We build machine slides and transfer lines, and buy in the sealed roller lever limit switches that report their positions. We want our own switch of this kind, at 200,000 a year.

1. A passing dog swings the lever from either side. One circuit opens and a separate one closes; the lever then returns unaided. Fitters must also be able to set it to respond to one direction only.
2. Dogs pass at 1 mm/s to 1 m/s, with up to 30 loaded operations a minute. The contacts must change over cleanly at any speed.
3. It trips at 10 to 20 degrees of lever swing, and resets no more than 13 degrees behind the trip point.
4. A dog may carry the lever to 65 degrees either way.
5. The slides can spare 13.34 N at the roller. It must trip within that, and stand it at the end of its swing.
6. Our dogs suit a roller 17.5 mm in diameter and 7 mm wide, 38 mm from the pivot, its middle 57 mm above the mounting face.
7. It fits our frames' four holes on 30.2 x 58.7 mm, with M5 screws from the front or M6 from behind.
8. The cable enters through a G1/2 gland at the end away from the lever, with at least 13 mm of thread.
9. The lever's pivot can be turned to face four ways, 90 degrees apart, and the lever set at any angle on it.
10. Circuits are 24 to 115 V, up to 10 A. A lamp, seen from the front, is lit while the normally open circuit is open.
11. It lives in coolant spray and occasional flooding: IP67 with the gland fitted, -5 to +70 C.
12. With the lever straight out it fits within 140 x 45 x 70 mm, and weighs no more than 300 g.
13. Factory cost: no more than 9 euros.

---

**What 1 mm/s does to a contact**

The slowest dog settles the electrical side. At 38 mm radius, 1 mm/s is 1.5 degrees a second. A cam that lifts about 0.065 mm a degree then moves a contact at 0.1 mm/s, so a directly pushed contact would take 7 seconds to open 0.7 mm, arcing at up to 10 A. I need a snap action that lets go at one point, whatever the lever's speed.

The other loads are modest. 13.34 N at 38 mm is 0.51 Nm on the pivot. IP67 means 0.1 bar, about 14 N over the mouth of the housing. The seals matter more than the pressure.

**A head that turns**

The simplest layout carries the shaft in the main housing, above the contacts. It saves a casting and a joint, but the pivot then faces one way only. So I put shaft and cams in a separate head on the end of the housing, and a plunger carries the motion across. Four tapped holes on a 20 mm square give the four positions. Two M3 screws use one diagonal, and two cast pegs locate in the other. An O-ring 20 x 1.5 in a groove 1.15 deep seals the joint at 23% squeeze, inside the screws.

**Centring, and 65 degrees of overtravel**

The lever must return from both sides. A flat on the shaft against a sprung plunger would centre it, but for 89 Nmm on a half-width of 4.8 mm the spring would load the plunger with over 18 N all the time. I use two identical cams instead, one turned over, loose on the shaft, with a torsion spring between them. The spring holds each cam against its own stop block in the head. The shaft's flat turns one cam and leaves the other, so the spring always winds tighter.

The spring is 1.1 mm wire on a 12 mm mean diameter, 7.33 turns: 206,000 x 1.1^4 / (64 x 12 x 7.33) = 53.6 Nmm/rad, or 0.93 Nmm a degree. Wound 95 degrees at assembly it gives 89 Nmm, which is 2.3 N at the roller as soon as the lever leaves centre.

Overtravel comes next. A cam that kept lifting at its rate near the trip would push 4.2 mm by 65 degrees, and would need a second spring to spare the switch. I put the cam's nose on a 6 mm radius, 53.1 degrees back from the plunger's axis. The lift is 6 cos(53.1 - swing) - 3.6, which peaks at 2.4 mm and then falls slightly. The switch cannot be crushed. The swing ends at 75 degrees, when the flat meets the resting cam.

At that stop 0.51 Nm acts on the edge of the flat, 2 mm from the axis, with at most 254 N. So shaft and cams are hardened to 45 HRC. The cam bears on its block at about 5.8 mm radius: 87 N on nearly 3 mm2, about 30 MPa, which cast aluminium takes.

The plunger is acetal, with pads square to its travel, so the noses press straight along it. They press up to 7.3 mm off its axis, so it wants a long guide. With 14.8 mm, tilting alone would jam it only at a friction of 14.8 / (2 x 7.3) = 1.0. Rubbing at the pads lowers that to an estimated 0.5. Its three pads form a T, and its key fits any of four slits. Turned a quarter, it misses one cam, and the switch answers to one direction only.

**The snap, and where the gap comes from**

A contact bridge floats between two bowed leaf springs braced against a sliding rod. As the rod carries the springs' feet through the bridge's plane, their thrust reverses and throws the bridge across. Each circuit breaks at both ends of the bridge.

The feet start 1.0 mm short of the plane and the bridge jumps 0.7 mm, so it trips at 1.0 mm of rod travel and resets at 0.3 mm. Through the cam that is 13.2 and 3.7 degrees, 9.5 apart, or 9.8 once set to trip at 15. I estimate that friction raises this to 11, or nearly 12 if the grease dries. I would like a gap of 0.8 mm at each break, but that costs at least another 1.2 degrees and leaves nothing of the allowed 13. I stay at 0.7.

The switch's ears have slots 4.2 long for 3.5 mm screws. That allows 0.35 mm either way, about 5 degrees of lever, to set each switch to trip at 15 degrees.

The leaves carry no current, so they can be hard stainless strip and not dearer beryllium copper; here the cost target decides. The bridge is phosphor bronze, 0.6 thick, with silver contacts riveted in.

**Castings, mouldings and sheet at 200,000 a year**

Housing, head, cover and lever are die-cast in aluminium A380. Zinc casts more finely, but the housing holds roughly 40 cm3 of metal: 110 g in aluminium, 270 g in zinc. The 300 g limit rules zinc out. The castings need draft and coring in the thick places, and I machine only seats, stop faces, bores, threads and the lever's slit. The 5.2 mm mounting holes clear M5 and are tapped M6 for 15 mm from behind, with about three quarters of the normal thread depth.

A moulded cover would be cheaper. But aluminium is about thirty times stiffer than polycarbonate, and I estimate that the aluminium cover already lifts 0.05 mm between its three screws. In plastic it would leave the gasket's 0.45 mm bead. Cast spacers 1.5 mm high fix the squeeze, however hard the screws are driven.

The clear lens is polycarbonate, glued behind two windows, and carries the lamp board. Two small springs under the board touch the normally open terminals' screws when the cover goes on, so the lamp needs no wires to the cover.

Case and lid are PBT-GF30, the rod PA6-GF30. Cams and roller are sintered, which gives their profiles without milling. Terminals, bridge, leaves and pointer are stamped. The shaft is turned, hardened and ground. I buy the bush, the double-lip shaft seal, the O-ring, the E-ring and the screws.

The lever clamps on a straight knurl with an M5 bolt between shaft and arm. At 2 Nm the bolt pulls about 2,000 N, of which 9.9/18.5, or 1,070 N, reaches the shaft. At a friction of 0.17 that holds about 1.3 Nm, against 0.51 needed. More torque bends the jaws for good.

**Order of assembly**

Contacts are riveted to terminals and bridge, and the terminals staked in the case. Rod, bridge, leaves and reset spring go in as a set, and the lid is hot-staked on. The switch is screwed into the housing after the earth screw. Bush and seal are pressed into the head. The greased cams go in from the flange with their spring, which the stop blocks wind up, then shaft, E-ring and pointer. Plunger, O-ring and head follow, then the lever. The trip is set, and the cover, with lens, lamp and gasket, closes it.

**Check against the brief**

1. Either or one direction: met, by turning the plunger. Separate circuits: open. As one bridge serves both circuits, they must be of the same polarity; the buyer has yet to say whether they are. If not, the bridge must be split into two insulated ones. Unaided return: 2.3 N at the roller near centre; seal drag when cold is to be tested.
2. Speed and duty: to be tested.
3. Trip: met by setting to 15 degrees. Reset: estimated 11 to 12 degrees behind, to be tested.
4. Swing: met, 75 degrees. Dogs should be set so that the lever never reaches the stop in normal use.
5. Trip force: the return spring takes 2.7 N at 15 degrees and I estimate 4 N in all; to be tested. Strength at the stop: the block and the clamp hold by the sums above; the whole is to be tested.
6. Roller 17.5 x 7, radius 38, middle at 57.0 mm: met.
7. Mounting: met, with the shallower M6 thread; from the front there is room for M5 socket heads of 8.5 mm, but not for washers.
8. G1/2, 14.5 mm of thread, 14 of it behind the lead-in: met.
9. Four head positions, any lever angle: met as far as the frame leaves room; turned to the back, the head's boss reaches 11 mm behind the mounting face, and the roller pin 32 mm.
10. Rating of 10 A, and lamp from 24 to 115 V: to be tested. The 0.7 mm gap is the weak spot: I don't expect it to break 10 A at 115 V DC. The buyer must be asked whether the circuits are AC; DC would call for blowout magnets. The lamp's LED and current limiter aren't in the model yet, and must be designed for the whole voltage range.
11. IP67: O-ring and gasket bead are both squeezed 23%; to be tested, and it depends on the installer's gland. Temperature: to be tested. Coolant: alkaline kinds can crack polycarbonate, so the lens must be proved in the buyer's coolant or made of a resistant clear plastic.
12. Size: 124.8 x 40 x 62.4 mm, met. Mass: 240 g, met.
13. Cost: not costed; parts, tooling share and assembly must be added up against the 9 euros before release. Stainless leaves, sintered cams, cast and moulded shapes and bought seals serve it.

design.py (build123d, millimetres) builds the pieces and their assembly, and ends with product, the parts list, where each made piece names the folder of its shop programs. Its other words: bodies: what moves as one, the first standing still; joins: how the copies of a body hold; joints: a tree, each at 0 in the pose drawn; stops: copies that meet at the end of a range; followers: pushed along until they touch; springs: their two ends; order: each copy with the way it comes from, and how far; show: about six seconds of the product at work; stands: false if it is held, hung or bolted down; mounted: what a wall, door or bench holds; yearly: how many are made in a year; spec: the ratings, loads, sizes and flows of such a product; aside: pushed off its place meanwhile. Part 1 of 2:

FILE: design.py
"""Roller lever limit switch with a twin-cam head, double-break snap contacts and an indicator lamp."""
from math import cos, hypot, radians, sin, tan

from build123d import *


# Housing
LENGTH, WIDTH, CORNER = 68, 40, 4.5
FOOT, LEDGE_Z, RIM_Z, DRAFT, CORE_DRAFT = 0.8, 29.5, 34.6, 1, 1.8
MOUNT_X, MOUNT_Y, MOUNT_D = 58.7, 30.2, 5.2
MOUNT_TAP = 15  # M6 from behind
CONDUIT_D, CONDUIT_PITCH, CONDUIT_Z, CONDUIT_MOUTH = 20.96, 1.814, 22, 22  # G1/2 port
COVER_END, TOWER_Z, FLAT_W = 29, 38.2, 27.8
FLOOR_Z, SEAT_Z = 3.3, 9.3
CAVITY = [(-23.4, 8.5), (-20, 16.8), (12.8, 16.8), (19.8, 10.1)]
POCKETS = [(27, 9, 18.5, 8), (-24.7, 12, 9, 6)]  # coring in the back
CORE_PINS = [(21.6, -14.6, 5.6, 20), (21.6, 14.6, 5.6, 20), (-22.5, 7.8, 4.2, 14)]
COVER_SCREWS = [(-28, 0), (20.7, -15.6), (20.7, 15.6)]
SWITCH_SCREWS, EARTH, EARTH_Z = [(-16.5, -10.3), (15.5, -7), (15.5, 7)], (-17.9, 8.6), 25
GUIDE_D, GUIDE_END, GUIDE_WALL, RECESS_D, RECESS, SLIT_DEPTH = 8, -16.6, 2.2, 18.2, 2.6, 7.7  # plunger guide
RING_D, RING_CORD, GROOVE_R, GROOVE_W, GROOVE = 20, 1.5, 11, 1.9, 1.15  # the O-ring grips the groove's inner wall

# Cover, lens and lamp
GASKET, COVER_H, SCREW_SEAT, WALL = 1.5, 3.9, 1.5, 2.2
COVER_Z = RIM_Z + GASKET
PANEL_X, PANEL_L, PANEL_W, PANEL = -3, 34, 32, 0.2
BEAD, SPACER_D = 0.45, 6.3
WINDOW_PITCH, WINDOW_L, WINDOW_W = 17.5, 12, 7.2
BOND, LENS_T, POST, BOARD_T, BOARD_L, BOARD_W, BOARD_X, BOARD_SCREW_Y = 0.2, 1.2, 5, 1.6, 19, 27.4, -4.5, 10.8
LENS_Z = COVER_Z + COVER_H - WALL - BOND
BOARD_Z = LENS_Z - LENS_T - POST - BOARD_T

# Head, about the crossing of shaft and plunger axes
SHAFT_X, AXIS_Z = -44.05, 15.1
HEAD_W, HEAD_END, HEAD_FACE = 26.3, -15.2, -LENGTH / 2 - SHAFT_X
BOSS_D, BOSS_TOP, TICK_L = 17.1, 26.5, 7.5
HEAD_SCREW, HEAD_SEAT = 10, -12.2
PEG_D, PEG_L, PEG_HOLE = 3.1, 1.6, 3.2  # two pegs locate the head in the screw holes that it leaves free
CHAMBER_D, CHAMBER_END, CHAMBER_DRAFT = 20.1, -11.5, 2.1
SEAL_D, SEAL_H, BUSH_D, BUSH_BORE, BUSH_L = 14, 4, 12, 8, 16  # shaft seal 8 x 14 x 4 and bush 8 x 12 x 16
SEAL_Z = BOSS_TOP - SEAL_H
BUSH_Z = SEAL_Z - BUSH_L
STOP_Y, STOP_Z, STOP_CUT, STOP_CUT_D = 4.9, 4.6, 3.4, 10  # the cams rest on two corner blocks, which a cutter faces
SWING = 75

# Shaft, cams and plunger
LEVER_BORE, SHOULDER, SHAFT_TOP, SLOT_W, SLOT = 7.3, 27, 39.1, 0.7, 1.2
KNURL_D = LEVER_BORE - 0.03  # over the ground crests of the straight knurl, which is drawn plain
JOURNAL, LEAD_D, LEAD_L, NECK_D, TIP_D, TIP_END, FLAT = 7.96, 6.5, 1.5, 5, 3, -11.6, 1.5
CLIP_D, CLIP_W, FLOAT = 2.3, 0.65, 0.2  # groove for DIN 6799, and the shaft's end float each way
CAM_BASE, CAM_SIDE, CAM_TAIL, NOSE_R, CAM_HUB_D, LOBE_Z, LUG_Z, LUG_R, LUG_W = 4.8, 6, 6.9, 1.2, 9.2, 4.5, 4.8, 6.9, 2.5
CAM_TOP = BUSH_Z - FLOAT
COIL_R, COIL_WIRE, COIL_PITCH, COIL_ANGLE, HOOK_R, HOOK_L = 6, 1.1, 1.12, 2640, 1.7, 0.45
COIL_END = -(COIL_ANGLE % 360) / 2
PAD_Z, PAD_W, FLANGE_X, FLANGE_D, SHANK_D, PLUNGER_TIP = 4.75, 1.5, 8.05, 17.4, 7.85, 27.85
STROKE = hypot(CAM_BASE - NOSE_R, CAM_SIDE - NOSE_R) + NOSE_R - CAM_BASE

# Lever, about the shaft at the height of the clamp bolt
RADIUS, LEVER_Z, HUB_R, HUB_H = 38, 48.9, 7.7, 5.3
ARM_LOW, ARM_HIGH, TIP_R, PAD_TOP = -1.4, 2.6, 4.6, 4.5
BOLT_X, SLIT_W, SLIT_END = -8.6, 0.4, -18.5
BOLT_SEAT, SEAT_R, SEAT_DRAFT = 5.2, 4.45, 1  # for a low-head bolt
ROLLER_D, ROLLER_H, PIN_HEAD_D, PIN_HEAD_H, PIN_EDGE = 17.5, 7, 8.4, 1.7, 1
PIN_D, PIN_L, PIN_TAIL_D, ROLLER_BORE = 6, 7.3, 4, 6.15
POINTER_D, POINTER_HOLE, POINTER_T, TAB_W, TAB_Y, TAB_H = 17, KNURL_D - 0.07, 0.5, 6, 9.1, 2.3

# Built-in switch, about the middle of its contacts
SWITCH_X, CASE_L, CASE_W, CASE_WALL, CASE_FLOOR, CASE_TOP, EAR_T = -0.5, 25, 29.6, 1.5, -3.3, 6.9, 3
BARRIER_Y, BARRIER_H, LID_T, WIRE_WAY, STUD_D, STUD_Y = 13.2, 5.5, 1.2, 13, 1.6, 4
EARS = [(x - SWITCH_X, y) for x, y in SWITCH_SCREWS]
CASE_Z = SEAT_Z - AXIS_Z
CONTACT_Y, CONTACT_GAP, FIXED_D, FIXED_H, MOVING_D, MOVING_H, RIVET_D = 9.6, 0.7, 3.2, 0.7, 2.8, 0.5, 1.5
BRIDGE_L, BRIDGE_W, BRIDGE_T, PIVOT_Y = 25, 6.1, 0.6, 7.3
TERMINAL_X, TERMINAL_W, TERMINAL_T, LEG_W, COLLAR_H, STAKE_W, STAKE_H = 7.4, 6.6, 0.8, 4, 0.9, 5, 0.8
LEG_X, LEG_H = CONTACT_GAP / 2 + BRIDGE_T / 2 + MOVING_H + FIXED_H, CASE_TOP - CASE_Z
TRIP, NOTCH_Y, ROD_W, ROD_H, SPRING_SEAT, SPIGOT_W, SPIGOT_L = 1, 1.1, 4.4, 3, 3.4, 2.35, 4.4
KEEPER_X, KEEPER_W, TRACK_END = 0.9, 2.8, 6.4
PIVOT_X = (CONTACT_GAP - BRIDGE_T) / 2
NOTCH_X = PIVOT_X - TRIP
LEAF_T, LEAF_W, LEAF_R, LEAF_ANGLE, LEAF_BOW, LEAF_CUT, LEAF_FOOT = 0.12, 4, 1.5, 35, 110, 2, 0.1  # the bow is two like bends
PRONG, EAR_W, EAR_R, EAR_SLOT = 0.9, 1, 0.5, 0.3
LEAF_REACH, LEAF_RISE, _ = Vector(TRIP, PIVOT_Y - NOTCH_Y).rotate(Axis.Z, -LEAF_ANGLE) + Vector(0, LEAF_T / 2)
FORK_X = LEAF_REACH - LEAF_RISE / tan(radians(LEAF_BOW))
FORK_Y = LEAF_RISE / sin(radians(LEAF_BOW)) + BRIDGE_T * cos(radians(LEAF_ANGLE + LEAF_BOW))
FORK_DEPTH = PRONG + EAR_R + LEAF_T + 0.2
CASE_INSIDE = CASE_L / 2 - CASE_WALL
SCREW_H, RESET_D, RESET_WIRE, LAMP_SPRING_D, LAMP_WIRE = 3.1, 4.2, 0.45, 3.6, 0.35
RESET_L, LAMP_SPRING_L = CASE_INSIDE - SPRING_SEAT, BOARD_Z - AXIS_Z - CASE_TOP - SCREW_H

UP = (Align.CENTER, Align.CENTER, Align.MIN)
DOWN = (Align.CENTER, Align.CENTER, Align.MAX)
HEAD_END_PLANE = Plane((-LENGTH / 2, 0, AXIS_Z), x_dir=(0, 1, 0), z_dir=(-1, 0, 0))
CONDUIT_PLANE = Plane((LENGTH / 2, 0, CONDUIT_Z), x_dir=(0, 1, 0), z_dir=(1, 0, 0))


def polar(r, angle):
    return r * cos(radians(angle)), r * sin(radians(angle))


def diagonal(distance):
    return [(-distance, -distance), (distance, distance)]


def symmetric(half, radii):
    """A face from the corners of its +y half, each rounded by its radius."""
    with BuildSketch() as face:
        Polygon(*[(x, -y) for x, y in half], *half[::-1], align=None)
        for (x, y), r in zip(half, radii):
            if r:
                fillet([v for v in face.vertices() if abs(v.X - x) + abs(abs(v.Y) - y) < 1e-4], r)
    return face.sketch


def rim_outline(end):
    """The outline that the housing's rim, the gasket and the cover share."""
    side = WIDTH / 2 - (RIM_Z - FOOT) * tan(radians(DRAFT))
    return symmetric([(-32.3, 9.3), (-26.3, 9.3), (-21.8, side), (24.8, side), (24.8, 9.7), (end, 9.7)], [2, 3.5, 5, 4.2, 3.8, 0])


def opening(grown=0):
    """The mouth of the housing, or an outline parallel to it."""
    face = symmetric(CAVITY, [2.5] * 4)
    return offset(face, grown, mode=Mode.PRIVATE) if grown else face


def top_edges(part):
    return part.edges().group_by(Axis.Z)[-1]


def make_housing_casting():
    with BuildPart(mode=Mode.PRIVATE) as tower:
        with BuildSketch(Plane.XY.offset(LEDGE_Z - 1)):
            with Locations((COVER_END + 5, 0)):
                Rectangle(10, 19.7)
        extrude(amount=TOWER_Z - LEDGE_Z + 1, taper=DRAFT)
        fillet(top_edges(tower), 0.6)
    with BuildPart(mode=Mode.PRIVATE) as cavity:
        with BuildSketch(Plane.XY.offset(RIM_Z)):
            add(opening())
        extrude(amount=FLOOR_Z - RIM_Z, taper=CORE_DRAFT)
        fillet(cavity.edges().group_by(Axis.Z)[0], 1)
        with BuildSketch(Plane.XY.offset(FLOOR_Z)):  # bosses for the switch
            for x, y in SWITCH_SCREWS:
                with Locations((x + (3 if x > 0 else -3), y)):
                    SlotOverall(14, 8.6)
        extrude(amount=SEAT_Z - FLOOR_Z, taper=3, mode=Mode.SUBTRACT)
        with BuildSketch(Plane.XY.offset(AXIS_Z + GUIDE_D / 2 + GUIDE_WALL)):  # it lengthens the plunger's guide
            with Locations((GUIDE_END - 5, 0)):
                RectangleRounded(10, GUIDE_D + 2 * GUIDE_WALL, 1.5)
        extrude(amount=-RIM_Z, taper=-CORE_DRAFT, mode=Mode.SUBTRACT)
        with BuildSketch(Plane.XY.offset(EARTH_Z)):  # the earth screw stands high, with room for a lug across the guide
            with Locations((EARTH[0] - 3, EARTH[1])):
                SlotOverall(13, 7)
        extrude(amount=-RIM_Z, taper=-CORE_DRAFT, mode=Mode.SUBTRACT)
    with BuildPart() as body:
        with BuildSketch(Plane.XY.offset(FOOT)):
            RectangleRounded(LENGTH, WIDTH, CORNER)
        extrude(amount=LEDGE_Z - FOOT, taper=DRAFT)
        chamfer(top_edges(body), 0.4)
        with BuildSketch(Plane.XY.offset(FOOT)):  # flats for the head and the gland
            Rectangle(LENGTH + 4, FLAT_W)
        extrude(amount=LEDGE_Z - FOOT, taper=DRAFT)
        with BuildSketch(Plane.XY.offset(FOOT)):
            add(rim_outline(COVER_END + 1))
            offset(amount=(RIM_Z - FOOT) * tan(radians(DRAFT)), kind=Kind.INTERSECTION)
        extrude(amount=RIM_Z - FOOT, taper=DRAFT)
        add(tower.part)
        with BuildSketch(Plane.XY.offset(FOOT)):  # feet
            with GridLocations(LENGTH - 9.4, WIDTH - 9.4, 2, 2):
                RectangleRounded(9.2, 9.2, CORNER - 0.1)
        extrude(amount=-FOOT, taper=5)
        Box(LENGTH, 2 * WIDTH, 3 * TOWER_Z, mode=Mode.INTERSECT)
        add(cavity.part, mode=Mode.SUBTRACT)
        for x, length, width, depth in POCKETS:
            with BuildSketch(Plane.XY.offset(FOOT)):
                with Locations((x, 0)):
                    RectangleRounded(length, width, 2)
            extrude(amount=depth, taper=3.9, mode=Mode.SUBTRACT)
        for x, y, d, depth in CORE_PINS:
            with BuildSketch(Plane.XY.offset(FOOT)):
                with Locations((x, y)):
                    Circle(d / 2)
            extrude(amount=depth, taper=2.4, mode=Mode.SUBTRACT)
        with BuildSketch(CONDUIT_PLANE):  # lead-in of the thread
            Circle(CONDUIT_MOUTH / 2)
        extrude(amount=-2, taper=45, mode=Mode.SUBTRACT)
        with BuildSketch(HEAD_END_PLANE):
            Circle(GROOVE_R + GROOVE_W / 2)
            Circle(GROOVE_R - GROOVE_W / 2, mode=Mode.SUBTRACT)
        extrude(amount=-GROOVE, mode=Mode.SUBTRACT)
        with BuildSketch(HEAD_END_PLANE):
            Circle(RECESS_D / 2)
        extrude(amount=-RECESS, taper=7, mode=Mode.SUBTRACT)
        with BuildSketch(HEAD_END_PLANE):  # four slits key the plunger to work one way, the other, or both
            Rectangle(12.8, 2.7)
            Rectangle(2.7, 12.8)
        extrude(amount=-SLIT_DEPTH, taper=3.3, mode=Mode.SUBTRACT)
    return body.part


def make_housing():
    with BuildPart() as body:
        add(make_housing_casting())
        with GridLocations(MOUNT_X, MOUNT_Y, 2, 2):
            Cylinder(MOUNT_D / 2, LEDGE_Z, align=UP, mode=Mode.SUBTRACT)
            Cylinder(6 / 2, MOUNT_TAP, align=UP, mode=Mode.SUBTRACT)
        with Locations(Pos(Z=RIM_Z)), Locations(*COVER_SCREWS):
            Hole(4 / 2, 9)
            Hole(3.3 / 2, 10.5)
        with Locations(Pos(Z=SEAT_Z)), Locations(*SWITCH_SCREWS):
            Cylinder(3.5 / 2, 5.4, align=DOWN, mode=Mode.SUBTRACT)
            Cylinder(2.9 / 2, 6.5, align=DOWN, mode=Mode.SUBTRACT)
        with Locations((*EARTH, EARTH_Z)):
            Cylinder(4 / 2, 8.5, align=DOWN, mode=Mode.SUBTRACT)
            Cylinder(3.3 / 2, 10, align=DOWN, mode=Mode.SUBTRACT)
        with Locations(CONDUIT_PLANE):
            Cylinder(CONDUIT_D / 2, 16, align=DOWN, mode=Mode.SUBTRACT)
        with Locations(HEAD_END_PLANE):
            Hole(GUIDE_D / 2, LENGTH / 2 + GUIDE_END + 1)
            with GridLocations(2 * HEAD_SCREW, 2 * HEAD_SCREW, 2, 2):
                CounterBoreHole(3 / 2, PEG_HOLE / 2, PEG_L + 0.2, 8)
                Hole(2.5 / 2, 9)
    return body.part


def make_gasket():
    with BuildPart() as gasket:
        with BuildSketch():
            add(rim_outline(COVER_END))
            with Locations((-31.5, 0)), GridLocations(0, 21, 1, 2):  # room for the cover's feet
                Rectangle(11.4, 11, mode=Mode.SUBTRACT)
            add(opening(), mode=Mode.SUBTRACT)
            with Locations(*COVER_SCREWS):
                Circle((SPACER_D - 0.1) / 2, mode=Mode.SUBTRACT)  # its eyes grip the cover's spacers
        extrude(amount=GASKET)
        with BuildSketch(Plane.XY.offset(GASKET)):  # sealing bead, as moulded
            add(opening(1.25))
            add(opening(0.3), mode=Mode.SUBTRACT)
        extrude(amount=BEAD)
    return gasket.part


def make_cover():
    with BuildPart() as cover:
        with BuildSketch():
            add(rim_outline(COVER_END + 5))
        extrude(amount=COVER_H, taper=2)
        fillet(top_edges(cover), 1.3)
        with BuildSketch(Plane.XZ) as end:  # it ends at the conduit's tower
            Polygon((COVER_END - 0.2, 0), (COVER_END - 0.35, COVER_H), (-LENGTH, COVER_H), (-LENGTH, 0), align=None)
            fillet(end.vertices().sort_by(Axis.X)[-2], 1.2)
        extrude(amount=WIDTH, both=True, mode=Mode.INTERSECT)
        with BuildSketch(Plane.XY.offset(SCREW_SEAT)):  # screw seats, open to the rim
            for (x, y), (dx, dy) in zip(COVER_SCREWS, [(-5, 0), (5, -5), (5, 5)]):
                with Locations((x + dx, y + dy)):
                    RectangleRounded(8.2 + 2 * abs(dx), 8.2 + 2 * abs(dy), 4)
        extrude(amount=COVER_H - SCREW_SEAT, taper=-10, mode=Mode.SUBTRACT)
        with BuildSketch():  # feet, and spacers under the screws, set the gasket's squeeze
            add(rim_outline(COVER_END))
            with Locations((-31.5, 0)), GridLocations(0, 21, 1, 2):
                Rectangle(10.8, 10.4, mode=Mode.INTERSECT)
            with Locations(*COVER_SCREWS):
                Circle(SPACER_D / 2)
        extrude(amount=-GASKET)
        with BuildSketch():
            add(opening(-0.3))
        extrude(amount=COVER_H - WALL, taper=10, mode=Mode.SUBTRACT)
        with BuildSketch(Plane.XY.offset(COVER_H)):  # field for the ratings
            with Locations((PANEL_X, 0)):
                RectangleRounded(PANEL_L, PANEL_W, 1.5)
        extrude(amount=-PANEL, mode=Mode.SUBTRACT)
        with BuildSketch(Plane.XY.offset(COVER_H)):
            with Locations((SWITCH_X, 0)), GridLocations(WINDOW_PITCH, 0, 2, 1):
                SlotOverall(WINDOW_L, WINDOW_W, rotation=90)
        extrude(amount=-WALL, mode=Mode.SUBTRACT)
        chamfer([e for w in cover.faces().filter_by(Plane.XY).sort_by(Axis.Z)[-2].inner_wires() for e in w.edges()], 0.5)
        with Locations(Pos(Z=COVER_H)), Locations(*COVER_SCREWS):
            Hole(4.3 / 2)
    return cover.part


def make_lens():
    """Bedded in elastic polyurethane adhesive; its plate insulates the board from the cover, and the lamp springs press it home."""
    length, width, height = WINDOW_PITCH + WINDOW_W + 5, 2 * BOARD_SCREW_Y + 6, BOND + WALL + 0.3
    with BuildPart() as lens:
        with BuildSketch():
            RectangleRounded(length, width, 3)
        extrude(amount=-LENS_T)
        with BuildSketch():  # a rim keeps the bond line
            RectangleRounded(length, width, 3)
            RectangleRounded(length - 2, width - 2, 2, mode=Mode.SUBTRACT)
        extrude(amount=BOND)
        with BuildSketch():
            with GridLocations(WINDOW_PITCH, 0, 2, 1):
                SlotOverall(WINDOW_L - 0.3, WINDOW_W - 0.3, rotation=90)
        extrude(amount=height)
        fillet(top_edges(lens), 1.2)
        with BuildSketch(Plane.XY.offset(height)):  # ribs spread the light
            with GridLocations(WINDOW_PITCH, 0, 2, 1), GridLocations(1.5, 0, 3, 1):
                SlotOverall(7.4, 1.2, rotation=90)
        extrude(amount=0.35, taper=45)
        with BuildSketch(Plane.XY.offset(-LENS_T)):
            with GridLocations(WINDOW_PITCH, 0, 2, 1):
                SlotOverall(WINDOW_L - 2.8, WINDOW_W - 2.8, rotation=90)
        extrude(amount=height - 0.1, taper=8, mode=Mode.SUBTRACT)
        with Locations((0, 0, -LENS_T - POST)), GridLocations(0, 2 * BOARD_SCREW_Y, 1, 2):  # board posts
            Cone(2.3, 2.45, POST, align=UP)
            Cylinder(1.75 / 2, 5.4, align=UP, mode=Mode.SUBTRACT)
    return lens.part


def make_lamp_board():
    """Turned end for end on its posts, it serves the NC pair and the other window."""
    with BuildPart() as board:
        with BuildSketch():
            with Locations((BOARD_X, 0)):
                RectangleRounded(BOARD_L, BOARD_W, 2)
            with GridLocations(0, 2 * BOARD_SCREW_Y, 1, 2):
                Circle(2.4 / 2, mode=Mode.SUBTRACT)
        extrude(amount=BOARD_T)
    return board.part


def make_head_casting():
    with BuildPart(mode=Mode.PRIVATE) as chamber:
        with BuildSketch(Plane.XZ):
            Polygon((HEAD_FACE, 0), (HEAD_FACE, CHAMBER_D / 2), (CHAMBER_END, CHAMBER_D / 2 - (HEAD_FACE - CHAMBER_END) * tan(radians(CHAMBER_DRAFT))), (CHAMBER_END, 0), align=None)
        revolve(axis=Axis.X)
        fillet(chamber.edges().filter_by(GeomType.CIRCLE).sort_by(Axis.X)[0], 1.5)
        with BuildSketch(Plane.YZ.offset(0.3)):  # stop blocks, with stock on their faces
            with Locations((STOP_Y + 4, STOP_Z + 4), (-STOP_Y - 4, -STOP_Z - 4)):
                RectangleRounded(8, 8, 0.5)
        extrude(amount=HEAD_END, taper=-CHAMBER_DRAFT, mode=Mode.SUBTRACT)
    with BuildPart() as head:
        for end in (HEAD_END, HEAD_FACE):
            with BuildSketch(Plane.YZ):
                RectangleRounded(HEAD_W, HEAD_W, 3)
            extrude(amount=end, taper=1.5)
        fillet(head.edges().group_by(Axis.X)[0], 1.5)
        with BuildSketch(Plane.XZ):
            with BuildLine():
                FilletPolyline((BOSS_D / 2 - 0.4, BOSS_TOP), (BOSS_D / 2, HEAD_W / 2), (BOSS_D / 2 + 1.3, HEAD_W / 2 - 0.6), radius=1.2)
                Polyline((BOSS_D / 2 + 1.3, HEAD_W / 2 - 0.6), (0, HEAD_W / 2 - 0.6), (0, BOSS_TOP), (BOSS_D / 2 - 0.4, BOSS_TOP))
            make_face()
        revolve(axis=Axis.Z)
        with BuildSketch(Plane.XY.offset(BOSS_TOP)):  # ticks to set the dog by
            for angle in (-67.5, -112.5, 67.5, 112.5):
                with PolarLocations(BOSS_D / 2, 1, angle):
                    Rectangle(1.3, 0.9)
        extrude(amount=-TICK_L, taper=1.8, mode=Mode.SUBTRACT)
        with BuildSketch(Plane.YZ.offset(HEAD_SEAT)):
            with Locations(*diagonal(HEAD_SCREW + 2)):
                RectangleRounded(11.2, 11.2, 3.6)
        extrude(amount=HEAD_END - HEAD_SEAT, taper=-6, mode=Mode.SUBTRACT)
        add(chamber.part, mode=Mode.SUBTRACT)
        with BuildSketch(Plane.YZ.offset(HEAD_FACE)):
            with Locations((-HEAD_SCREW, HEAD_SCREW), (HEAD_SCREW, -HEAD_SCREW)):
                Circle(PEG_D / 2)
        extrude(amount=PEG_L, taper=3)
    return head.part


def make_head():
    with BuildPart() as head:
        add(make_head_casting())
        with Locations((0, 0, BOSS_TOP)):
            CounterSinkHole(SEAL_D / 2, SEAL_D / 2 + 0.3, SEAL_H, 60)
            Hole(BUSH_D / 2, BOSS_TOP - CAM_TOP)
        with Locations((0, 0, TIP_END - FLOAT)):  # blind bearing
            Cylinder((TIP_D + 0.1) / 2, 4, align=UP, mode=Mode.SUBTRACT)
        with Locations(Plane.YZ):
            with Locations(*diagonal(STOP_CUT)):
                Cylinder(STOP_CUT_D / 2, HEAD_FACE, align=UP, mode=Mode.SUBTRACT)
            with Locations(*diagonal(HEAD_SCREW)):
                Hole(3.4 / 2)
    return head.part


def make_shaft():
    with BuildPart() as shaft:
        with BuildSketch(Plane.XZ):
            Polygon((0, TIP_END), (TIP_D / 2 - 0.3, TIP_END), (TIP_D / 2, TIP_END + 0.3), (TIP_D / 2, -CAM_TOP - CLIP_W),
                    (CLIP_D / 2, -CAM_TOP - CLIP_W), (CLIP_D / 2, -CAM_TOP), (NECK_D / 2 - 0.5, -CAM_TOP), (NECK_D / 2, 0.9 - CAM_TOP),
                    (NECK_D / 2, BUSH_Z), (LEAD_D / 2, BUSH_Z), (JOURNAL / 2, BUSH_Z + LEAD_L),
                    (JOURNAL / 2, SHOULDER - 0.3), (JOURNAL / 2 - 0.1, SHOULDER), (KNURL_D / 2, SHOULDER),
                    (KNURL_D / 2, SHAFT_TOP - 0.3), (KNURL_D / 2 - 0.3, SHAFT_TOP), (0, SHAFT_TOP), align=None)
        revolve(axis=Axis.Z)
        with Locations((-FLAT - 1, 0, 0)):  # drives the cams
            Box(2, NECK_D, 2 * BUSH_Z, mode=Mode.SUBTRACT)
        with Locations((0, 0, SHAFT_TOP)):
            Box(KNURL_D + 1, SLOT_W, SLOT, align=DOWN, mode=Mode.SUBTRACT)
    return shaft.part


def cam_lobe():
    """Its nose pushes the plunger square on, and its back rests on the head's stop."""
    with BuildSketch(mode=Mode.PRIVATE) as lobe:
        Polygon((0, 2.8), (CAM_BASE, 2.8), (CAM_BASE, CAM_SIDE), (CAM_BASE - 2, CAM_SIDE), (0, CAM_TAIL), align=None)
        foot, nose = lobe.vertices().group_by(Axis.X)[-1].sort_by(Axis.Y)
        fillet([foot, lobe.vertices().sort_by(Axis.Y)[-1]], 0.3)
        fillet(lobe.vertices().sort_by_distance(nose)[0], NOSE_R)
        Circle(CAM_HUB_D / 2, mode=Mode.SUBTRACT)
    return lobe.sketch


def cam_lug():
    """The spring's leg hooks behind it."""
    with BuildSketch(mode=Mode.PRIVATE) as lug:
        with Locations(Rot(Z=COIL_END)), Locations((0, COIL_WIRE / 2 - HOOK_R)):
            RectangleRounded(LUG_R, LUG_W, 0.4, align=(Align.MIN, Align.MIN))
        Circle(CAM_HUB_D / 2, mode=Mode.SUBTRACT)
    return lug.sketch


def make_cam():
    """The shaft's flat drives the ridge in the bore one way, and runs free the other way until it meets the ridge's back."""
    with BuildPart() as cam:
        extrude(cam_lug().moved(Pos(Z=LUG_Z)), CAM_TOP - LUG_Z, dir=(0, 0, 1))
        with BuildSketch(Plane.YZ.rotated((0, 0, COIL_END))):  # the lug's edge is eased for the bend of the leg
            with Locations((COIL_WIRE / 2 - HOOK_R, LUG_Z)):
                Rectangle(0.9, 0.9, rotation=45)
        extrude(amount=LUG_R, mode=Mode.SUBTRACT)
        Cylinder(CAM_HUB_D / 2, CAM_TOP, align=UP)
        extrude(cam_lobe().moved(Pos(Z=LOBE_Z)), CAM_TOP - LOBE_Z, dir=(0, 0, 1))
        with BuildSketch():
            for angle in (0, SWING):
                with BuildSketch():
                    Circle(NECK_D / 2 + 0.05)
                    with PolarLocations(FLAT + 1, 1, 180 + angle):
                        Rectangle(2, 2 * NECK_D, mode=Mode.SUBTRACT)
        extrude(amount=CAM_TOP, mode=Mode.SUBTRACT)
    return cam.part


def coil_path():
    """Leg, bend, coils, bend and leg of the return spring."""
    height = COIL_ANGLE / 360 * COIL_PITCH
    coil = Helix(COIL_PITCH, height, COIL_R, center=(0, 0, -height / 2), lefthand=True).rotate(Axis.Z, -COIL_END).edge()
    tip, way = coil @ 1, coil % 1
    up = (Vector(0, 0, 1) - way * way.Z).normalized()
    bend = Edge.make_tangent_arc(tip, way, tip + (way + up) * HOOK_R)
    leg = Edge.make_line(bend @ 1, bend @ 1 + up * HOOK_L)
    return [leg.rotate(Axis.X, 180), bend.rotate(Axis.X, 180), coil, bend, leg]


def make_return_spring():
    path = Wire(coil_path())
    with BuildPart() as spring:
        with BuildSketch(Plane(path @ 0, z_dir=path % 0)):
            Circle(COIL_WIRE / 2)
        sweep(path=path, is_frenet=True)
    return spring.part


def make_tube(outer, inner, length):
    with BuildPart() as tube:
        Cylinder(outer / 2, length, align=UP)
        Hole(inner / 2)
    return tube.part


def make_sintered_ring(outer, inner, length):
    """Each chamfer ends in a land, for the punch."""
    end = [(outer / 2, 0.25), (outer / 2 - 0.15, 0.25), (outer / 2 - 0.55, 0), (inner / 2, 0)]
    with BuildPart() as ring:
        with BuildSketch(Plane.XZ):
            Polygon(*end[::-1], *[(r, length - z) for r, z in end], align=None)
        revolve(axis=Axis.Z)
    return ring.part


def make_bush():
    """Pressed into the bare head, flush with the floor of the seal's seat, on which the mandrel lands."""
    return make_sintered_ring(BUSH_D + 0.03, BUSH_BORE, BUSH_L)


def make_roller():
    return make_sintered_ring(ROLLER_D, ROLLER_BORE, ROLLER_H)


def make_oil_seal():
    """Its open side and main lip face the weather; the second lip keeps the grease in."""
    outer = SEAL_D / 2 + 0.05
    with BuildPart() as seal:
        with BuildSketch(Plane.XZ):
            Polygon((4.3, 0), (outer, 0), (outer, SEAL_H), (6.2, SEAL_H), (6.2, 1), (5, 1), (5, 3.7), (4.5, 3.7), (3.9, 3.2), (4.3, 2.2), (4.3, 1), (3.95, 0.3), align=None)
        revolve(axis=Axis.Z)
    return seal.part


def make_plunger():
    """Its pads are square to its travel, so that the cams give it no side thrust. Pads, shank and key are greased at assembly."""
    back = FLANGE_X + 1.8
    with BuildPart() as plunger:
        with BuildSketch():
            Polygon((FLANGE_X, 2.2), (FLANGE_X, FLANGE_D / 2), (back, FLANGE_D / 2), (back, SHANK_D / 2), (PLUNGER_TIP - 0.3, SHANK_D / 2),
                    (PLUNGER_TIP, SHANK_D / 2 - 0.3), (PLUNGER_TIP, 0), (PLUNGER_TIP - 2, 0), (PLUNGER_TIP - 2, 1.9), align=None)
        revolve(axis=Axis.X)
        with BuildSketch(Plane.YZ.offset(FLANGE_X)):  # three pads in a T: turned a quarter, it misses one cam
            with PolarLocations(0, 3, 0, 270), Locations((-3, PAD_Z)):
                Rectangle(8.6, PAD_W, align=(Align.MIN, Align.MIN))
            Circle(FLANGE_D / 2, mode=Mode.INTERSECT)
        extrude(amount=CAM_BASE - FLANGE_X)
        with BuildSketch(Plane.YZ.offset(back)):  # key
            with Locations((4.5, 0)):
                Rectangle(2.4, 1.85)
        extrude(amount=5.2, taper=0.6)
    return plunger.part


def make_pointer():
    with BuildPart() as plate:
        with BuildSketch(Plane.YZ):
            with BuildLine():
                FilletPolyline((-TAB_Y, POINTER_T - TAB_H), (-TAB_Y, POINTER_T), (TAB_Y, POINTER_T), (TAB_Y, POINTER_T - TAB_H), radius=2 * POINTER_T)
                offset(amount=POINTER_T, side=Side.RIGHT)
            make_face()
        extrude(amount=TAB_W / 2, both=True)
        with BuildSketch():
            Circle(POINTER_D / 2)
            Rectangle(POINTER_D, 2 * TAB_Y - 4 * POINTER_T, mode=Mode.INTERSECT)
        extrude(amount=POINTER_T)
        Hole(POINTER_HOLE / 2)
    return plate.part


def make_lever_casting():
    with BuildPart(mode=Mode.PRIVATE) as arm:
        for plane, height in ((Plane.XY, ARM_HIGH), (Plane.XY.rotated((180, 0, 0)), -ARM_LOW)):
            with BuildSketch(plane):
                add(symmetric([(-RADIUS - TIP_R, TIP_R - 0.4), (-12, 7.1)], [TIP_R - 0.5]))
            extrude(amount=height, taper=4)
        fillet(top_edges(arm) + arm.edges().group_by(Axis.Z)[0], 0.7)
    with BuildPart() as lever:
        with BuildSketch():
            add(symmetric([(-16.8, 3.8), (-13.8, HUB_R), (HUB_R, HUB_R)], [2.5, 3, HUB_R - 0.3]))
        extrude(amount=HUB_H, taper=2.2)
        fillet(top_edges(lever), 1.2)
        mirror(about=Plane.XY)
        add(arm.part)
        for x, width, top in ((-15, 8.4, HUB_H - 0.1), (-32, 2.6, ARM_HIGH + 0.2)):  # rib
            with BuildSketch(Plane.YZ.offset(x)):
                with Locations((0, 1)):
                    Trapezoid(width, top - 1, 75, align=(Align.CENTER, Align.MIN))
        loft()
        for x, width, low in ((-13, 13.6, 0.3 - HUB_H), (-20, 11, ARM_LOW + 0.1)):  # blend under the arm
            with BuildSketch(Plane.YZ.offset(x)):
                with Locations((0, -0.5)):
                    Trapezoid(width, -low - 0.5, 80, rotation=180, align=(Align.CENTER, Align.MIN))
        loft()
        with Locations((-RADIUS, 0, ARM_HIGH)):
            Cone(3.8, 3.6, PAD_TOP - ARM_HIGH, align=UP)
        with BuildSketch(Plane.XZ.offset(-BOLT_SEAT)):  # seat of the bolt's head
            with Locations((BOLT_X, 0)):
                Circle(SEAT_R)
        extrude(amount=-5, taper=-SEAT_DRAFT, mode=Mode.SUBTRACT)
    return lever.part


def make_lever():
    with BuildPart() as lever:
        add(make_lever_casting())
        Hole(LEVER_BORE / 2)
        with Locations((-RADIUS, 0)):
            Hole((PIN_TAIL_D + 0.05) / 2)
        with Locations(Plane.XZ.offset(HUB_R)), Locations((BOLT_X, 0)):
            CounterSinkHole(5 / 2, 2.8, HUB_R, 90)
        with Locations(Plane.XZ), Locations((BOLT_X, 0)):
            Cylinder(5.3 / 2, HUB_R, align=DOWN, mode=Mode.SUBTRACT)
        with Locations((SLIT_END, 0)):
            Box(30, SLIT_W, 3 * HUB_H, align=(Align.MIN, Align.CENTER, Align.CENTER), mode=Mode.SUBTRACT)
    return lever.part


def make_roller_pin():
    with BuildPart() as pin:
        with Locations((0, 0, PIN_L)):
            Cylinder(PIN_HEAD_D / 2, PIN_HEAD_H, align=UP)
        fillet(top_edges(pin), PIN_EDGE)
        Cylinder(PIN_D / 2, PIN_L, align=UP)
        Cylinder(PIN_TAIL_D / 2, PAD_TOP - ARM_LOW, align=DOWN)
        with Locations((0, 0, ARM_LOW - PAD_TOP)):  # staked head
            Cone(2.3, 2.9, 1, align=DOWN)
    return pin.part


def make_case_moulding(stud_l):
    with BuildPart(mode=Mode.PRIVATE) as room:  # for rod and bridge
        with BuildSketch(Plane.XY.offset(CASE_TOP)):
            Rectangle(2 * CASE_INSIDE + 0.15, 10.4)
            Rectangle(7, 13)
            Rectangle(2 * (LEG_X + TERMINAL_T) + 0.25, BRIDGE_L + 0.8)
            with GridLocations(0, 2 * CONTACT_Y, 1, 2):
                Rectangle(7, 3)
            with GridLocations(2 * TERMINAL_X, 2 * (STUD_Y + 1), 2, 2):  # posts under the studs
                SlotOverall(5.2, 3.2, rotation=90, mode=Mode.SUBTRACT)
        extrude(amount=CASE_FLOOR - CASE_TOP, taper=0.6)
        with BuildSketch(Plane.XY.offset(CASE_FLOOR)):  # track for the rod's keeper, and bed of the reset spring
            with Locations((KEEPER_X + 0.1, 0)):
                Rectangle(CASE_INSIDE, KEEPER_W + 2.6, align=(Align.MIN, Align.CENTER))
            Rectangle(2 * TRACK_END, KEEPER_W + 0.2, mode=Mode.SUBTRACT)
        extrude(amount=1, mode=Mode.SUBTRACT)
    with BuildPart() as case:
        with BuildSketch(Plane.XY.offset(CASE_Z)):
            RectangleRounded(CASE_L, CASE_W, 1)
        extrude(amount=CASE_TOP + BARRIER_H - CASE_Z, taper=0.6)
        with BuildSketch(Plane.XY.offset(CASE_TOP)):  # insulating walls stay beside the terminals, and toward the earth screw
            with Locations((-CASE_INSIDE, 0)):
                Rectangle(CASE_L, 2 * BARRIER_Y, align=(Align.MIN, Align.CENTER))
            Rectangle(2 * CASE_L, WIRE_WAY)
        extrude(amount=BARRIER_H, taper=-0.6, mode=Mode.SUBTRACT)
        with BuildSketch(Plane.XY.offset(CASE_Z)):
            for x, y in EARS:
                with Locations((x - (2.5 if x > 0 else -2.5), y)):
                    SlotOverall(11.2, 6.4)
            with Locations(*EARS):  # slots: the switch is slid to trip at 15 degrees of the lever before it is screwed tight
                SlotOverall(4.2, 3.7, mode=Mode.SUBTRACT)
        extrude(amount=EAR_T, taper=1)
        add(room.part, mode=Mode.SUBTRACT)
        with Locations((0, 0, CASE_TOP)), GridLocations(0, 2 * CONTACT_Y, 1, 2):  # a pocket for each terminal, and a slot for its leg
            Box(2 * TERMINAL_X, LEG_W + 0.4, TERMINAL_T, align=DOWN, mode=Mode.SUBTRACT)
            Box(7.2, LEG_W + 0.4, 2 * TERMINAL_T + 0.1, align=DOWN, mode=Mode.SUBTRACT)
            with GridLocations(2 * TERMINAL_X, 0, 2, 1):
                Box(TERMINAL_W + 0.05, TERMINAL_W + 0.05, TERMINAL_T, align=DOWN, mode=Mode.SUBTRACT)
            with GridLocations(2 * LEG_X + TERMINAL_T, 0, 2, 1):
                Box(TERMINAL_T + 0.04, LEG_W + 0.04, LEG_H, align=DOWN, mode=Mode.SUBTRACT)
        with BuildSketch(Plane.XY.offset(CASE_TOP)):
            with GridLocations(2 * TERMINAL_X, 2 * CONTACT_Y, 2, 2):
                Circle(2.3)
        extrude(amount=CASE_FLOOR - CASE_TOP, taper=0.6, mode=Mode.SUBTRACT)
        with BuildSketch(Plane.XY.offset(CASE_TOP)):  # guide for the rod's nose
            with Locations((-CASE_INSIDE, 0)):
                Rectangle(4, ROD_H + 0.36)
        extrude(amount=-CASE_TOP - ROD_H / 2 - 0.1, taper=0.6, mode=Mode.SUBTRACT)
        with Locations((0, 0, CASE_TOP)), GridLocations(2 * TERMINAL_X, 2 * STUD_Y, 2, 2):
            Cylinder(STUD_D / 2, stud_l, align=UP)
    return case.part


def make_switch_case():
    """Its four studs are hot-staked over the lid."""
    with BuildPart() as case:
        add(make_case_moulding(LID_T))
        with Locations((0, 0, CASE_TOP + LID_T)), GridLocations(2 * TERMINAL_X, 2 * STUD_Y, 2, 2):
            Cone(1.5, 1.1, 0.7, align=UP)
    return case.part


def make_switch_lid():
    with BuildPart() as lid:
        with BuildSketch():
            Rectangle(CASE_L - 0.3, 2 * CONTACT_Y - TERMINAL_W - 0.2)
            Rectangle(2 * TERMINAL_X - TERMINAL_W - 0.2, 2 * BARRIER_Y - 0.2)
            with GridLocations(2 * TERMINAL_X, 2 * STUD_Y, 2, 2):
                Circle((STUD_D + 0.1) / 2, mode=Mode.SUBTRACT)
        extrude(amount=LID_T)
        with BuildSketch():  # ribs keep the bridge level with the rod, and the rod in its track
            Rectangle(1.4, BRIDGE_L - 1)
            Rectangle(TRACK_END + 1, 1.4, align=(Align.MIN, Align.CENTER))
        extrude(amount=-CASE_FLOOR - CASE_TOP, taper=1)
        with BuildSketch(Plane.XY.offset(LID_T)):  # ribs part the terminals, and leave the middle free for the wires
            with GridLocations(0, WIRE_WAY + 6.4, 1, 2):
                Rectangle(1.4, 6.4)
        extrude(amount=4, taper=2)
        with BuildSketch():  # it keeps the reset spring on its bed
            with Locations((TRACK_END, 0)):
                Rectangle(CASE_INSIDE - TRACK_END - 0.1, 1.5, align=(Align.MIN, Align.CENTER))
        extrude(amount=RESET_D / 2 + 0.2 - CASE_TOP, taper=1)
        with BuildSketch():  # a tongue closes the guide of the rod's nose
            with Locations((-CASE_INSIDE - 0.7, 0)):
                Rectangle(1.3, ROD_H + 0.3)
        extrude(amount=ROD_H / 2 + 0.1 - CASE_TOP, taper=0.6)
    return lid.part


def make_rod():
    nose, notch = SHAFT_X + PLUNGER_TIP - SWITCH_X, ROD_W / 2 - NOTCH_Y
    with BuildPart() as rod:
        with BuildSketch():
            add(symmetric([(nose, ROD_H / 2), (-CASE_INSIDE, ROD_H / 2), (-CASE_INSIDE, ROD_W / 2), (NOTCH_X - notch * tan(radians(30)), ROD_W / 2),
                           (NOTCH_X, NOTCH_Y), (NOTCH_X + notch / tan(radians(LEAF_ANGLE - 10)), ROD_W / 2), (SPRING_SEAT, ROD_W / 2)], []))
        extrude(amount=ROD_H / 2, both=True)
        with BuildSketch():  # the keeper runs in the case's track; until the set is in the case, the bridge rests on it and keeps its leaves
            with Locations((KEEPER_X, 0)):
                Rectangle(SPRING_SEAT - KEEPER_X, KEEPER_W, align=(Align.MIN, Align.CENTER))
        extrude(amount=-CASE_FLOOR - 0.1, both=True, taper=0.6)
        with BuildSketch(Plane.YZ.offset(SPRING_SEAT - 0.1)):  # the spigot's root grips the reset spring
            Rectangle(SPIGOT_W, SPIGOT_W)
        extrude(amount=SPIGOT_L, taper=3)
    return rod.part


def bridge_blank():
    with BuildSketch() as blank:
        RectangleRounded(BRIDGE_W, BRIDGE_L, 1.5)
        Rectangle(LEAF_W + 0.2, 2 * PIVOT_Y, mode=Mode.SUBTRACT)
        with GridLocations(0, 2 * CONTACT_Y, 1, 2):
            Circle(RIVET_D / 2, mode=Mode.SUBTRACT)
    return blank.sketch


def make_bridge():
    with BuildPart() as bridge:
        extrude(bridge_blank(), BRIDGE_T / 2, both=True)
    return bridge.part


def make_snap_spring():
    """Its foot stands in the rod's notch; two prongs rock on one edge of the bridge's window, and an ear on the other edge keeps them there.
    Both ends get a dab of silicone-free contact grease at assembly."""
    corner = Vector(FORK_X, -LEAF_T / 2)
    bow = [(LEAF_FOOT, -LEAF_T / 2), corner - (LEAF_CUT, 0), corner + polar(LEAF_CUT, LEAF_BOW), corner + polar(FORK_Y + PRONG, LEAF_BOW)]
    ear = [(-LEAF_T, FORK_Y + PRONG - FORK_DEPTH), (-LEAF_T, FORK_Y), (PRONG, FORK_Y)]
    fork = Pos(0, corner.X, corner.Y) * Rot(X=LEAF_BOW - 90)
    with BuildPart() as leaf:
        with BuildSketch(Plane.YZ):
            with BuildLine():
                FilletPolyline(*bow, radius=LEAF_R + LEAF_T)
                offset(amount=LEAF_T, side=Side.LEFT)
            make_face()
        extrude(amount=LEAF_W / 2, both=True)
        with Locations(fork * Pos(Z=FORK_Y + PRONG)):
            Box(EAR_W + 2 * EAR_SLOT, 1, FORK_DEPTH, align=DOWN, mode=Mode.SUBTRACT)
        with BuildSketch(fork * Plane.YZ.location):
            with BuildLine():
                FilletPolyline(*ear, radius=EAR_R + LEAF_T)
                offset(amount=LEAF_T, side=Side.RIGHT)
            make_face()
        extrude(amount=EAR_W / 2, both=True)
    return leaf.part


def make_terminal_blank(leg_h):
    y = TERMINAL_X - LEG_X
    with BuildPart() as terminal:
        with BuildSketch(Plane.YZ):
            with BuildLine():
                FilletPolyline((0, 0), (y, 0), (y, leg_h), radius=2 * TERMINAL_T)
                offset(amount=TERMINAL_T, side=Side.LEFT)
            make_face()
        extrude(amount=LEG_W / 2, both=True)
        with BuildSketch():
            RectangleRounded(TERMINAL_W, TERMINAL_W, 0.5)
        extrude(amount=TERMINAL_T)
        Cylinder((3.5 + TERMINAL_T) / 2, TERMINAL_T + COLLAR_H, align=UP)
        Hole(3.5 / 2)
        with Locations(Plane.XZ.offset(-y)), Locations((0, CASE_TOP)):
            Hole(RIVET_D / 2, 1)
    return terminal.part


def make_terminal():
    """Its leg passes through the case's floor, and is staked wider under it."""
    with BuildPart() as terminal:
        add(make_terminal_blank(LEG_H))
        with Locations((0, TERMINAL_X - LEG_X - TERMINAL_T / 2, LEG_H)):
            Box(STAKE_W, TERMINAL_T, STAKE_H, align=UP)
    return terminal.part


def make_contact(head_d, head_h, grip, tail_d, tail_h):
    """A silver rivet as set: head above z = 0, second head under the grip."""
    with BuildPart() as rivet:
        Cone(head_d / 2, head_d / 2 - 0.2, head_h, align=UP)
        Cylinder(RIVET_D / 2, grip, align=DOWN)
        with Locations((0, 0, -grip)):
            Cone(tail_d / 2 - 0.2, tail_d / 2, tail_h, align=DOWN)
    return rivet.part


def make_fixed_contact():
    return make_contact(FIXED_D, FIXED_H, TERMINAL_T, 2.3, 0.4)


def make_moving_contact():
    return make_contact(MOVING_D, MOVING_H, BRIDGE_T, MOVING_D, MOVING_H)


def make_reset_spring():
    return make_tube(RESET_D, RESET_D - 2 * RESET_WIRE, RESET_L)


def make_lamp_spring():
    return make_tube(LAMP_SPRING_D, LAMP_SPRING_D - 2 * LAMP_WIRE, LAMP_SPRING_L)


def make_screw(d, length, head_d, head_h, washer=0):
    """Cross-recessed pan head, with its captive washer if it has one."""
    with BuildPart() as screw:
        with Locations((0, 0, washer)):
            Cylinder(head_d / 2, head_h - washer, align=UP)
        fillet(top_edges(screw), head_d / 5)
        if washer:
            Cylinder(head_d / 2 + 0.15, washer, align=UP)
        Cylinder(d / 2, length, align=DOWN)
        with BuildSketch(Plane.XY.offset(head_h)):
            Rectangle(0.65 * head_d, 0.17 * head_d)
            Rectangle(0.17 * head_d, 0.65 * head_d)
        extrude(amount=-0.22 * head_d, taper=12, mode=Mode.SUBTRACT)
    return screw.part


def make_clamp_bolt():
    with BuildPart() as bolt:
        Cylinder(8.5 / 2, 3.5, align=UP)
        chamfer(top_edges(bolt), 0.6)
        Cylinder(5 / 2, 12, align=DOWN)
        with BuildSketch(Plane.XY.offset(3.5)):
            RegularPolygon(3 / 2, 6, major_radius=False)
        extrude(amount=-2.7, mode=Mode.SUBTRACT)
    return bolt.part


def make_e_ring():
    with BuildPart() as ring:
        with BuildSketch():
            Circle(6 / 2)
            Circle(CLIP_D / 2, mode=Mode.SUBTRACT)
            Polygon((0, 0), polar(5, -18), polar(5, 18), align=None, mode=Mode.SUBTRACT)
            with Locations((2, 0)):
                Rectangle(4, 1.9, mode=Mode.SUBTRACT)
        extrude(amount=0.6)
    return ring.part


def make_seal_ring():
    with BuildPart() as ring:
        Torus((RING_D + RING_CORD) / 2, RING_CORD / 2)
    return ring.part

if __name__ == "__main__":
    head, lever, switch = Pos(SHAFT_X, 0, AXIS_Z), Pos(SHAFT_X, 0, LEVER_Z), Pos(SWITCH_X, 0, AXIS_Z)
    bridge = switch * Pos(CONTACT_GAP / 2) * Rot(Y=90)
    terminals = [switch * Rot(Z=turn) * Pos(TERMINAL_X, y, CASE_TOP) * Rot(Z=-90) * Rot(X=180) for turn in (0, 180) for y in (-CONTACT_Y, CONTACT_Y)]
    leaves = [switch * Rot(X=turn) * Pos(NOTCH_X, NOTCH_Y) * Rot(Z=LEAF_ANGLE) * Plane.ZX.location for turn in (0, 180)]
    cam, terminal, leaf, fixed, moving = make_cam(), make_terminal(), make_snap_spring(), make_fixed_contact(), make_moving_contact()
    cover_screw, head_screw = make_screw(4, 9, 6.2, 3.4, 1), make_screw(3, 29.3, 5.5, 2.9, 0.7)
    terminal_screw, switch_screw, board_screw = make_screw(3.5, 5.2, 6, SCREW_H, 0.8), make_screw(3.5, 7.2, 6, SCREW_H, 0.8), make_screw(2.2, 6.5, 4.2, 1.8)
    lamp_spring = make_lamp_spring()
    assembly = Compound(children=[
        Pos() * make_housing(),  # Housing-1
        Pos(Z=RIM_Z) * make_gasket(),  # Gasket-1
        Pos(Z=COVER_Z) * make_cover(),  # Cover-1
        Pos(SWITCH_X, 0, LENS_Z) * make_lens(),  # Lens-1
        *[Pos(x, y, COVER_Z + SCREW_SEAT) * Rot(Z=20) * cover_screw for x, y in COVER_SCREWS],  # Cover screw
        Pos(SWITCH_X, 0, BOARD_Z) * make_lamp_board(),  # Lamp board-1
        *[Pos(SWITCH_X, y, BOARD_Z) * Rot(X=180) * board_screw for y in (-BOARD_SCREW_Y, BOARD_SCREW_Y)],  # Board screw
        *[Pos(SWITCH_X - TERMINAL_X, y, BOARD_Z - LAMP_SPRING_L) * lamp_spring for y in (-CONTACT_Y, CONTACT_Y)],  # Lamp spring
        head * make_head(),  # Head-1
        *[head * Pos(HEAD_SEAT, s, s) * Rot(Y=-90) * head_screw for s in (-HEAD_SCREW, HEAD_SCREW)],  # Head screw
        Pos(-LENGTH / 2 + GROOVE / 2, 0, AXIS_Z) * Rot(Y=90) * make_seal_ring(),  # Seal ring-1
        head * Pos(Z=BUSH_Z) * make_bush(),  # Bush-1
        head * Pos(Z=SEAL_Z) * make_oil_seal(),  # Oil seal-1
        head * make_shaft(),  # Shaft-1
        *[head * Rot(X=turn) * cam for turn in (0, 180)],  # Cam
        head * make_return_spring(),  # Return spring-1
        head * Pos(Z=-CAM_TOP - CLIP_W) * Rot(Z=180) * make_e_ring(),  # E-ring-1
        head * make_plunger(),  # Plunger-1
        head * Pos(Z=SHOULDER) * make_pointer(),  # Pointer plate-1
        lever * make_lever(),  # Lever-1
        lever * Pos(BOLT_X, BOLT_SEAT) * Rot(X=-90) * make_clamp_bolt(),  # Clamp bolt-1
        lever * Pos(-RADIUS, 0, PAD_TOP) * make_roller_pin(),  # Roller pin-1
        lever * Pos(-RADIUS, 0, PAD_TOP + 0.1) * make_roller(),  # Roller-1
        switch * make_switch_case(),  # Switch case-1
        switch * Pos(Z=CASE_TOP) * make_switch_lid(),  # Switch lid-1
        *[Pos(x, y, AXIS_Z + CASE_Z + EAR_T) * switch_screw for x, y in SWITCH_SCREWS],  # Switch screw
        Pos(*EARTH, EARTH_Z) * make_screw(4, 7, 7, 3.6, 1),  # Earth screw-1
        *[place * terminal for place in terminals],  # Terminal
        *[place * Rot(X=180) * terminal_screw for place in terminals],  # Terminal screw
        *[place * Pos(0, TERMINAL_X - LEG_X, CASE_TOP) * Rot(X=-90) * fixed for place in terminals],  # Fixed contact
        switch * make_rod(),  # Rod-1
        switch * Pos(SPRING_SEAT) * Rot(Y=90) * make_reset_spring(),  # Reset spring-1
        bridge * make_bridge(),  # Bridge-1
        *[bridge * Pos(0, y, BRIDGE_T / 2) * moving for y in (-CONTACT_Y, CONTACT_Y)],  # Moving contact
        *[place * leaf for place in leaves],  # Snap spring
    ])


def made(name, material, finish, **more):
    return {name: {"folder": name.lower().replace(" ", "_"), "material": material, "finish": finish, **more}}


def screw(name, bought, d, pitch, length):
    thread = {"male": True, "d": d, "pitch": pitch, "from": [0, 0, 0], "to": [0, 0, -length]}
    return {name: {"bought": bought, "material": "steel", "finish": "zinc steel", "threads": [thread]}}


def copies(name, count):
    return [f"{name}-{n + 1}" for n in range(count)]


def put(names, way, travel=40):
    return {"put": [names] if isinstance(names, str) else names, "from": way, "travel": travel}


X, Y, Z, BACK, UNDER = [1, 0, 0], [0, 1, 0], [0, 0, 1], [-1, 0, 0], [0, 0, -1]
ON_SHAFT = {"at": [SHAFT_X, 0, AXIS_Z], "axis": Z}
ON_ROD = {"at": [SWITCH_X, 0, AXIS_Z], "axis": X}
CONDUIT_THREAD = {"male": False, "d": CONDUIT_D, "pitch": CONDUIT_PITCH, "from": [LENGTH / 2, 0, CONDUIT_Z], "to": [LENGTH / 2 - 14.5, 0, CONDUIT_Z]}
BRIDGE = ["Bridge-1", *copies("Moving contact", 2)]
hook = coil_path()[-1] @ 1

product = {
    "name": "Roller lever limit switch",
    "yearly": 200000,
    "pieces": {
        **made("Housing", "aluminium A380", "#b0a288 paint", threads=[CONDUIT_THREAD]),
        **made("Gasket", "rubber NBR", "#43382e rubber"),
        **made("Cover", "aluminium A380", "#b4aa9a paint"),
        **made("Lens", "PC V0", "clear"),
        **made("Lamp board", "FR4", "white"),
        **made("Lamp spring", "stainless steel 304", "tin"),
        **made("Head", "aluminium A380", "#696150 paint"),
        **made("Shaft", "stainless steel 420", "stainless steel"),
        **made("Cam", "sintered steel", "steel"),
        **made("Return spring", "spring steel", "blackened steel", flexible=True),
        **made("Plunger", "acetal (POM)", "white plastic"),
        **made("Pointer plate", "stainless steel 304", "stainless steel"),
        **made("Lever", "aluminium A380", "aluminium"),
        **made("Roller pin", "stainless steel 304", "stainless steel", set=True),
        **made("Roller", "sintered stainless steel", "stainless steel"),
        **made("Switch case", "PBT-GF30 V0", "black plastic", set=True),
        **made("Switch lid", "PBT-GF30 V0", "black plastic"),
        **made("Terminal", "brass C260", "brass", set=True),
        **made("Fixed contact", "fine silver", "silver", set=True),
        **made("Moving contact", "fine silver", "silver", set=True),
        **made("Rod", "PA6-GF30 V0", "red plastic"),
        **made("Reset spring", "stainless steel 304", "stainless steel"),
        **made("Bridge", "phosphor bronze", "bronze"),
        **made("Snap spring", "stainless spring steel 301", "stainless steel", flexible=True),
        **screw("Cover screw", "small pan head screw M4x10 with captive spring washer", 4, 0.7, 9),
        **screw("Head screw", "pan head screw M3x30 with captive spring washer", 3, 0.5, 29.3),
        **screw("Terminal screw", "terminal screw M3.5x6 with captive spring washer", 3.5, 0.6, 5.2),
        **screw("Earth screw", "earth screw M4x8 with captive toothed clamp washer", 4, 0.7, 7),
        **screw("Switch screw", "small pan head screw M3.5x8 with captive spring washer", 3.5, 0.6, 7.2),
        **screw("Clamp bolt", "low-head socket screw DIN 7984 M5x12", 5, 0.8, 12),  # tightened to 2 Nm at most, it holds about 1.3 Nm on the lever
        "Board screw": {"bought": "TAPPING 2.2x6.5"},
        "Bush": {"bought": "oil-impregnated sintered bush 8x12x16", "material": "sintered bronze", "finish": "bronze"},
        "E-ring": {"bought": "DIN6799 2.3"},
        "Seal ring": {"bought": f"ORING {RING_D}x{RING_CORD}", "material": "rubber NBR"},
        "Oil seal": {"bought": "double-lip rotary shaft seal 8x14x4", "material": "rubber NBR", "finish": "black rubber"},
    },
    "bodies": {
        "frame": ["Housing-1"],
        "lever": ["Shaft-1", "E-ring-1", "Pointer plate-1", "Lever-1", "Clamp bolt-1", "Roller pin-1"],
        "roller": ["Roller-1"],
        "upper cam": ["Cam-1"],
        "lower cam": ["Cam-2"],
        "plunger": ["Plunger-1"],
        "rod": ["Rod-1"],
        "bridge": BRIDGE,
    },
    "joins": [
        ["Bush-1", "Head-1", "press"], ["Oil seal-1", "Head-1", "press"], ["Pointer plate-1", "Shaft-1", "press"],
        ["Lever-1", "Shaft-1", "clamp"], ["Roller pin-1", "Lever-1", "stake"],
        ["Lens-1", "Cover-1", "glue"], ["Switch case-1", "Switch lid-1", "stake"],
        *[[terminal, "Switch case-1", "stake"] for terminal in copies("Terminal", 4)],
        *[[spring, "Lamp board-1", "solder"] for spring in copies("Lamp spring", 2)],
        *[[f"Fixed contact-{n}", f"Terminal-{n}", "stake"] for n in (1, 2, 3, 4)],
        *[[contact, "Bridge-1", "stake"] for contact in copies("Moving contact", 2)],
    ],
    "joints": [
        {"name": "swing", "type": "hinge", "on": "frame", "moves": "lever", **ON_SHAFT, "range": [-SWING, SWING]},
        {"name": "roller", "type": "hinge", "on": "lever", "moves": "roller", "at": [SHAFT_X - RADIUS, 0, LEVER_Z + PAD_TOP], "axis": Z},
        {"name": "upper cam", "type": "hinge", "on": "lever", "moves": "upper cam", **ON_SHAFT, "range": [-SWING, 0]},
        {"name": "lower cam", "type": "hinge", "on": "lever", "moves": "lower cam", **ON_SHAFT, "range": [0, SWING]},
        {"name": "plunger", "type": "slide", "on": "frame", "moves": "plunger", **ON_ROD, "range": [0, STROKE]},
        {"name": "rod", "type": "slide", "on": "frame", "moves": "rod", **ON_ROD, "range": [0, STROKE]},
        {"name": "snap", "type": "slide", "on": "frame", "moves": "bridge", **ON_ROD, "range": [-CONTACT_GAP, 0]},
    ],
    "stops": [  # at full swing the shaft's flat meets the ridge of the resting cam, which bears on its block in the head
        {"joint": "swing", "at": SWING, "between": ["Cam-1", "Head-1"]},
        {"joint": "swing", "at": -SWING, "between": ["Cam-2", "Head-1"]},
        {"joint": "snap", "at": 0, "between": ["Moving contact-1", "Fixed contact-1"]},
        {"joint": "snap", "at": -CONTACT_GAP, "between": ["Moving contact-1", "Fixed contact-4"]},
    ],
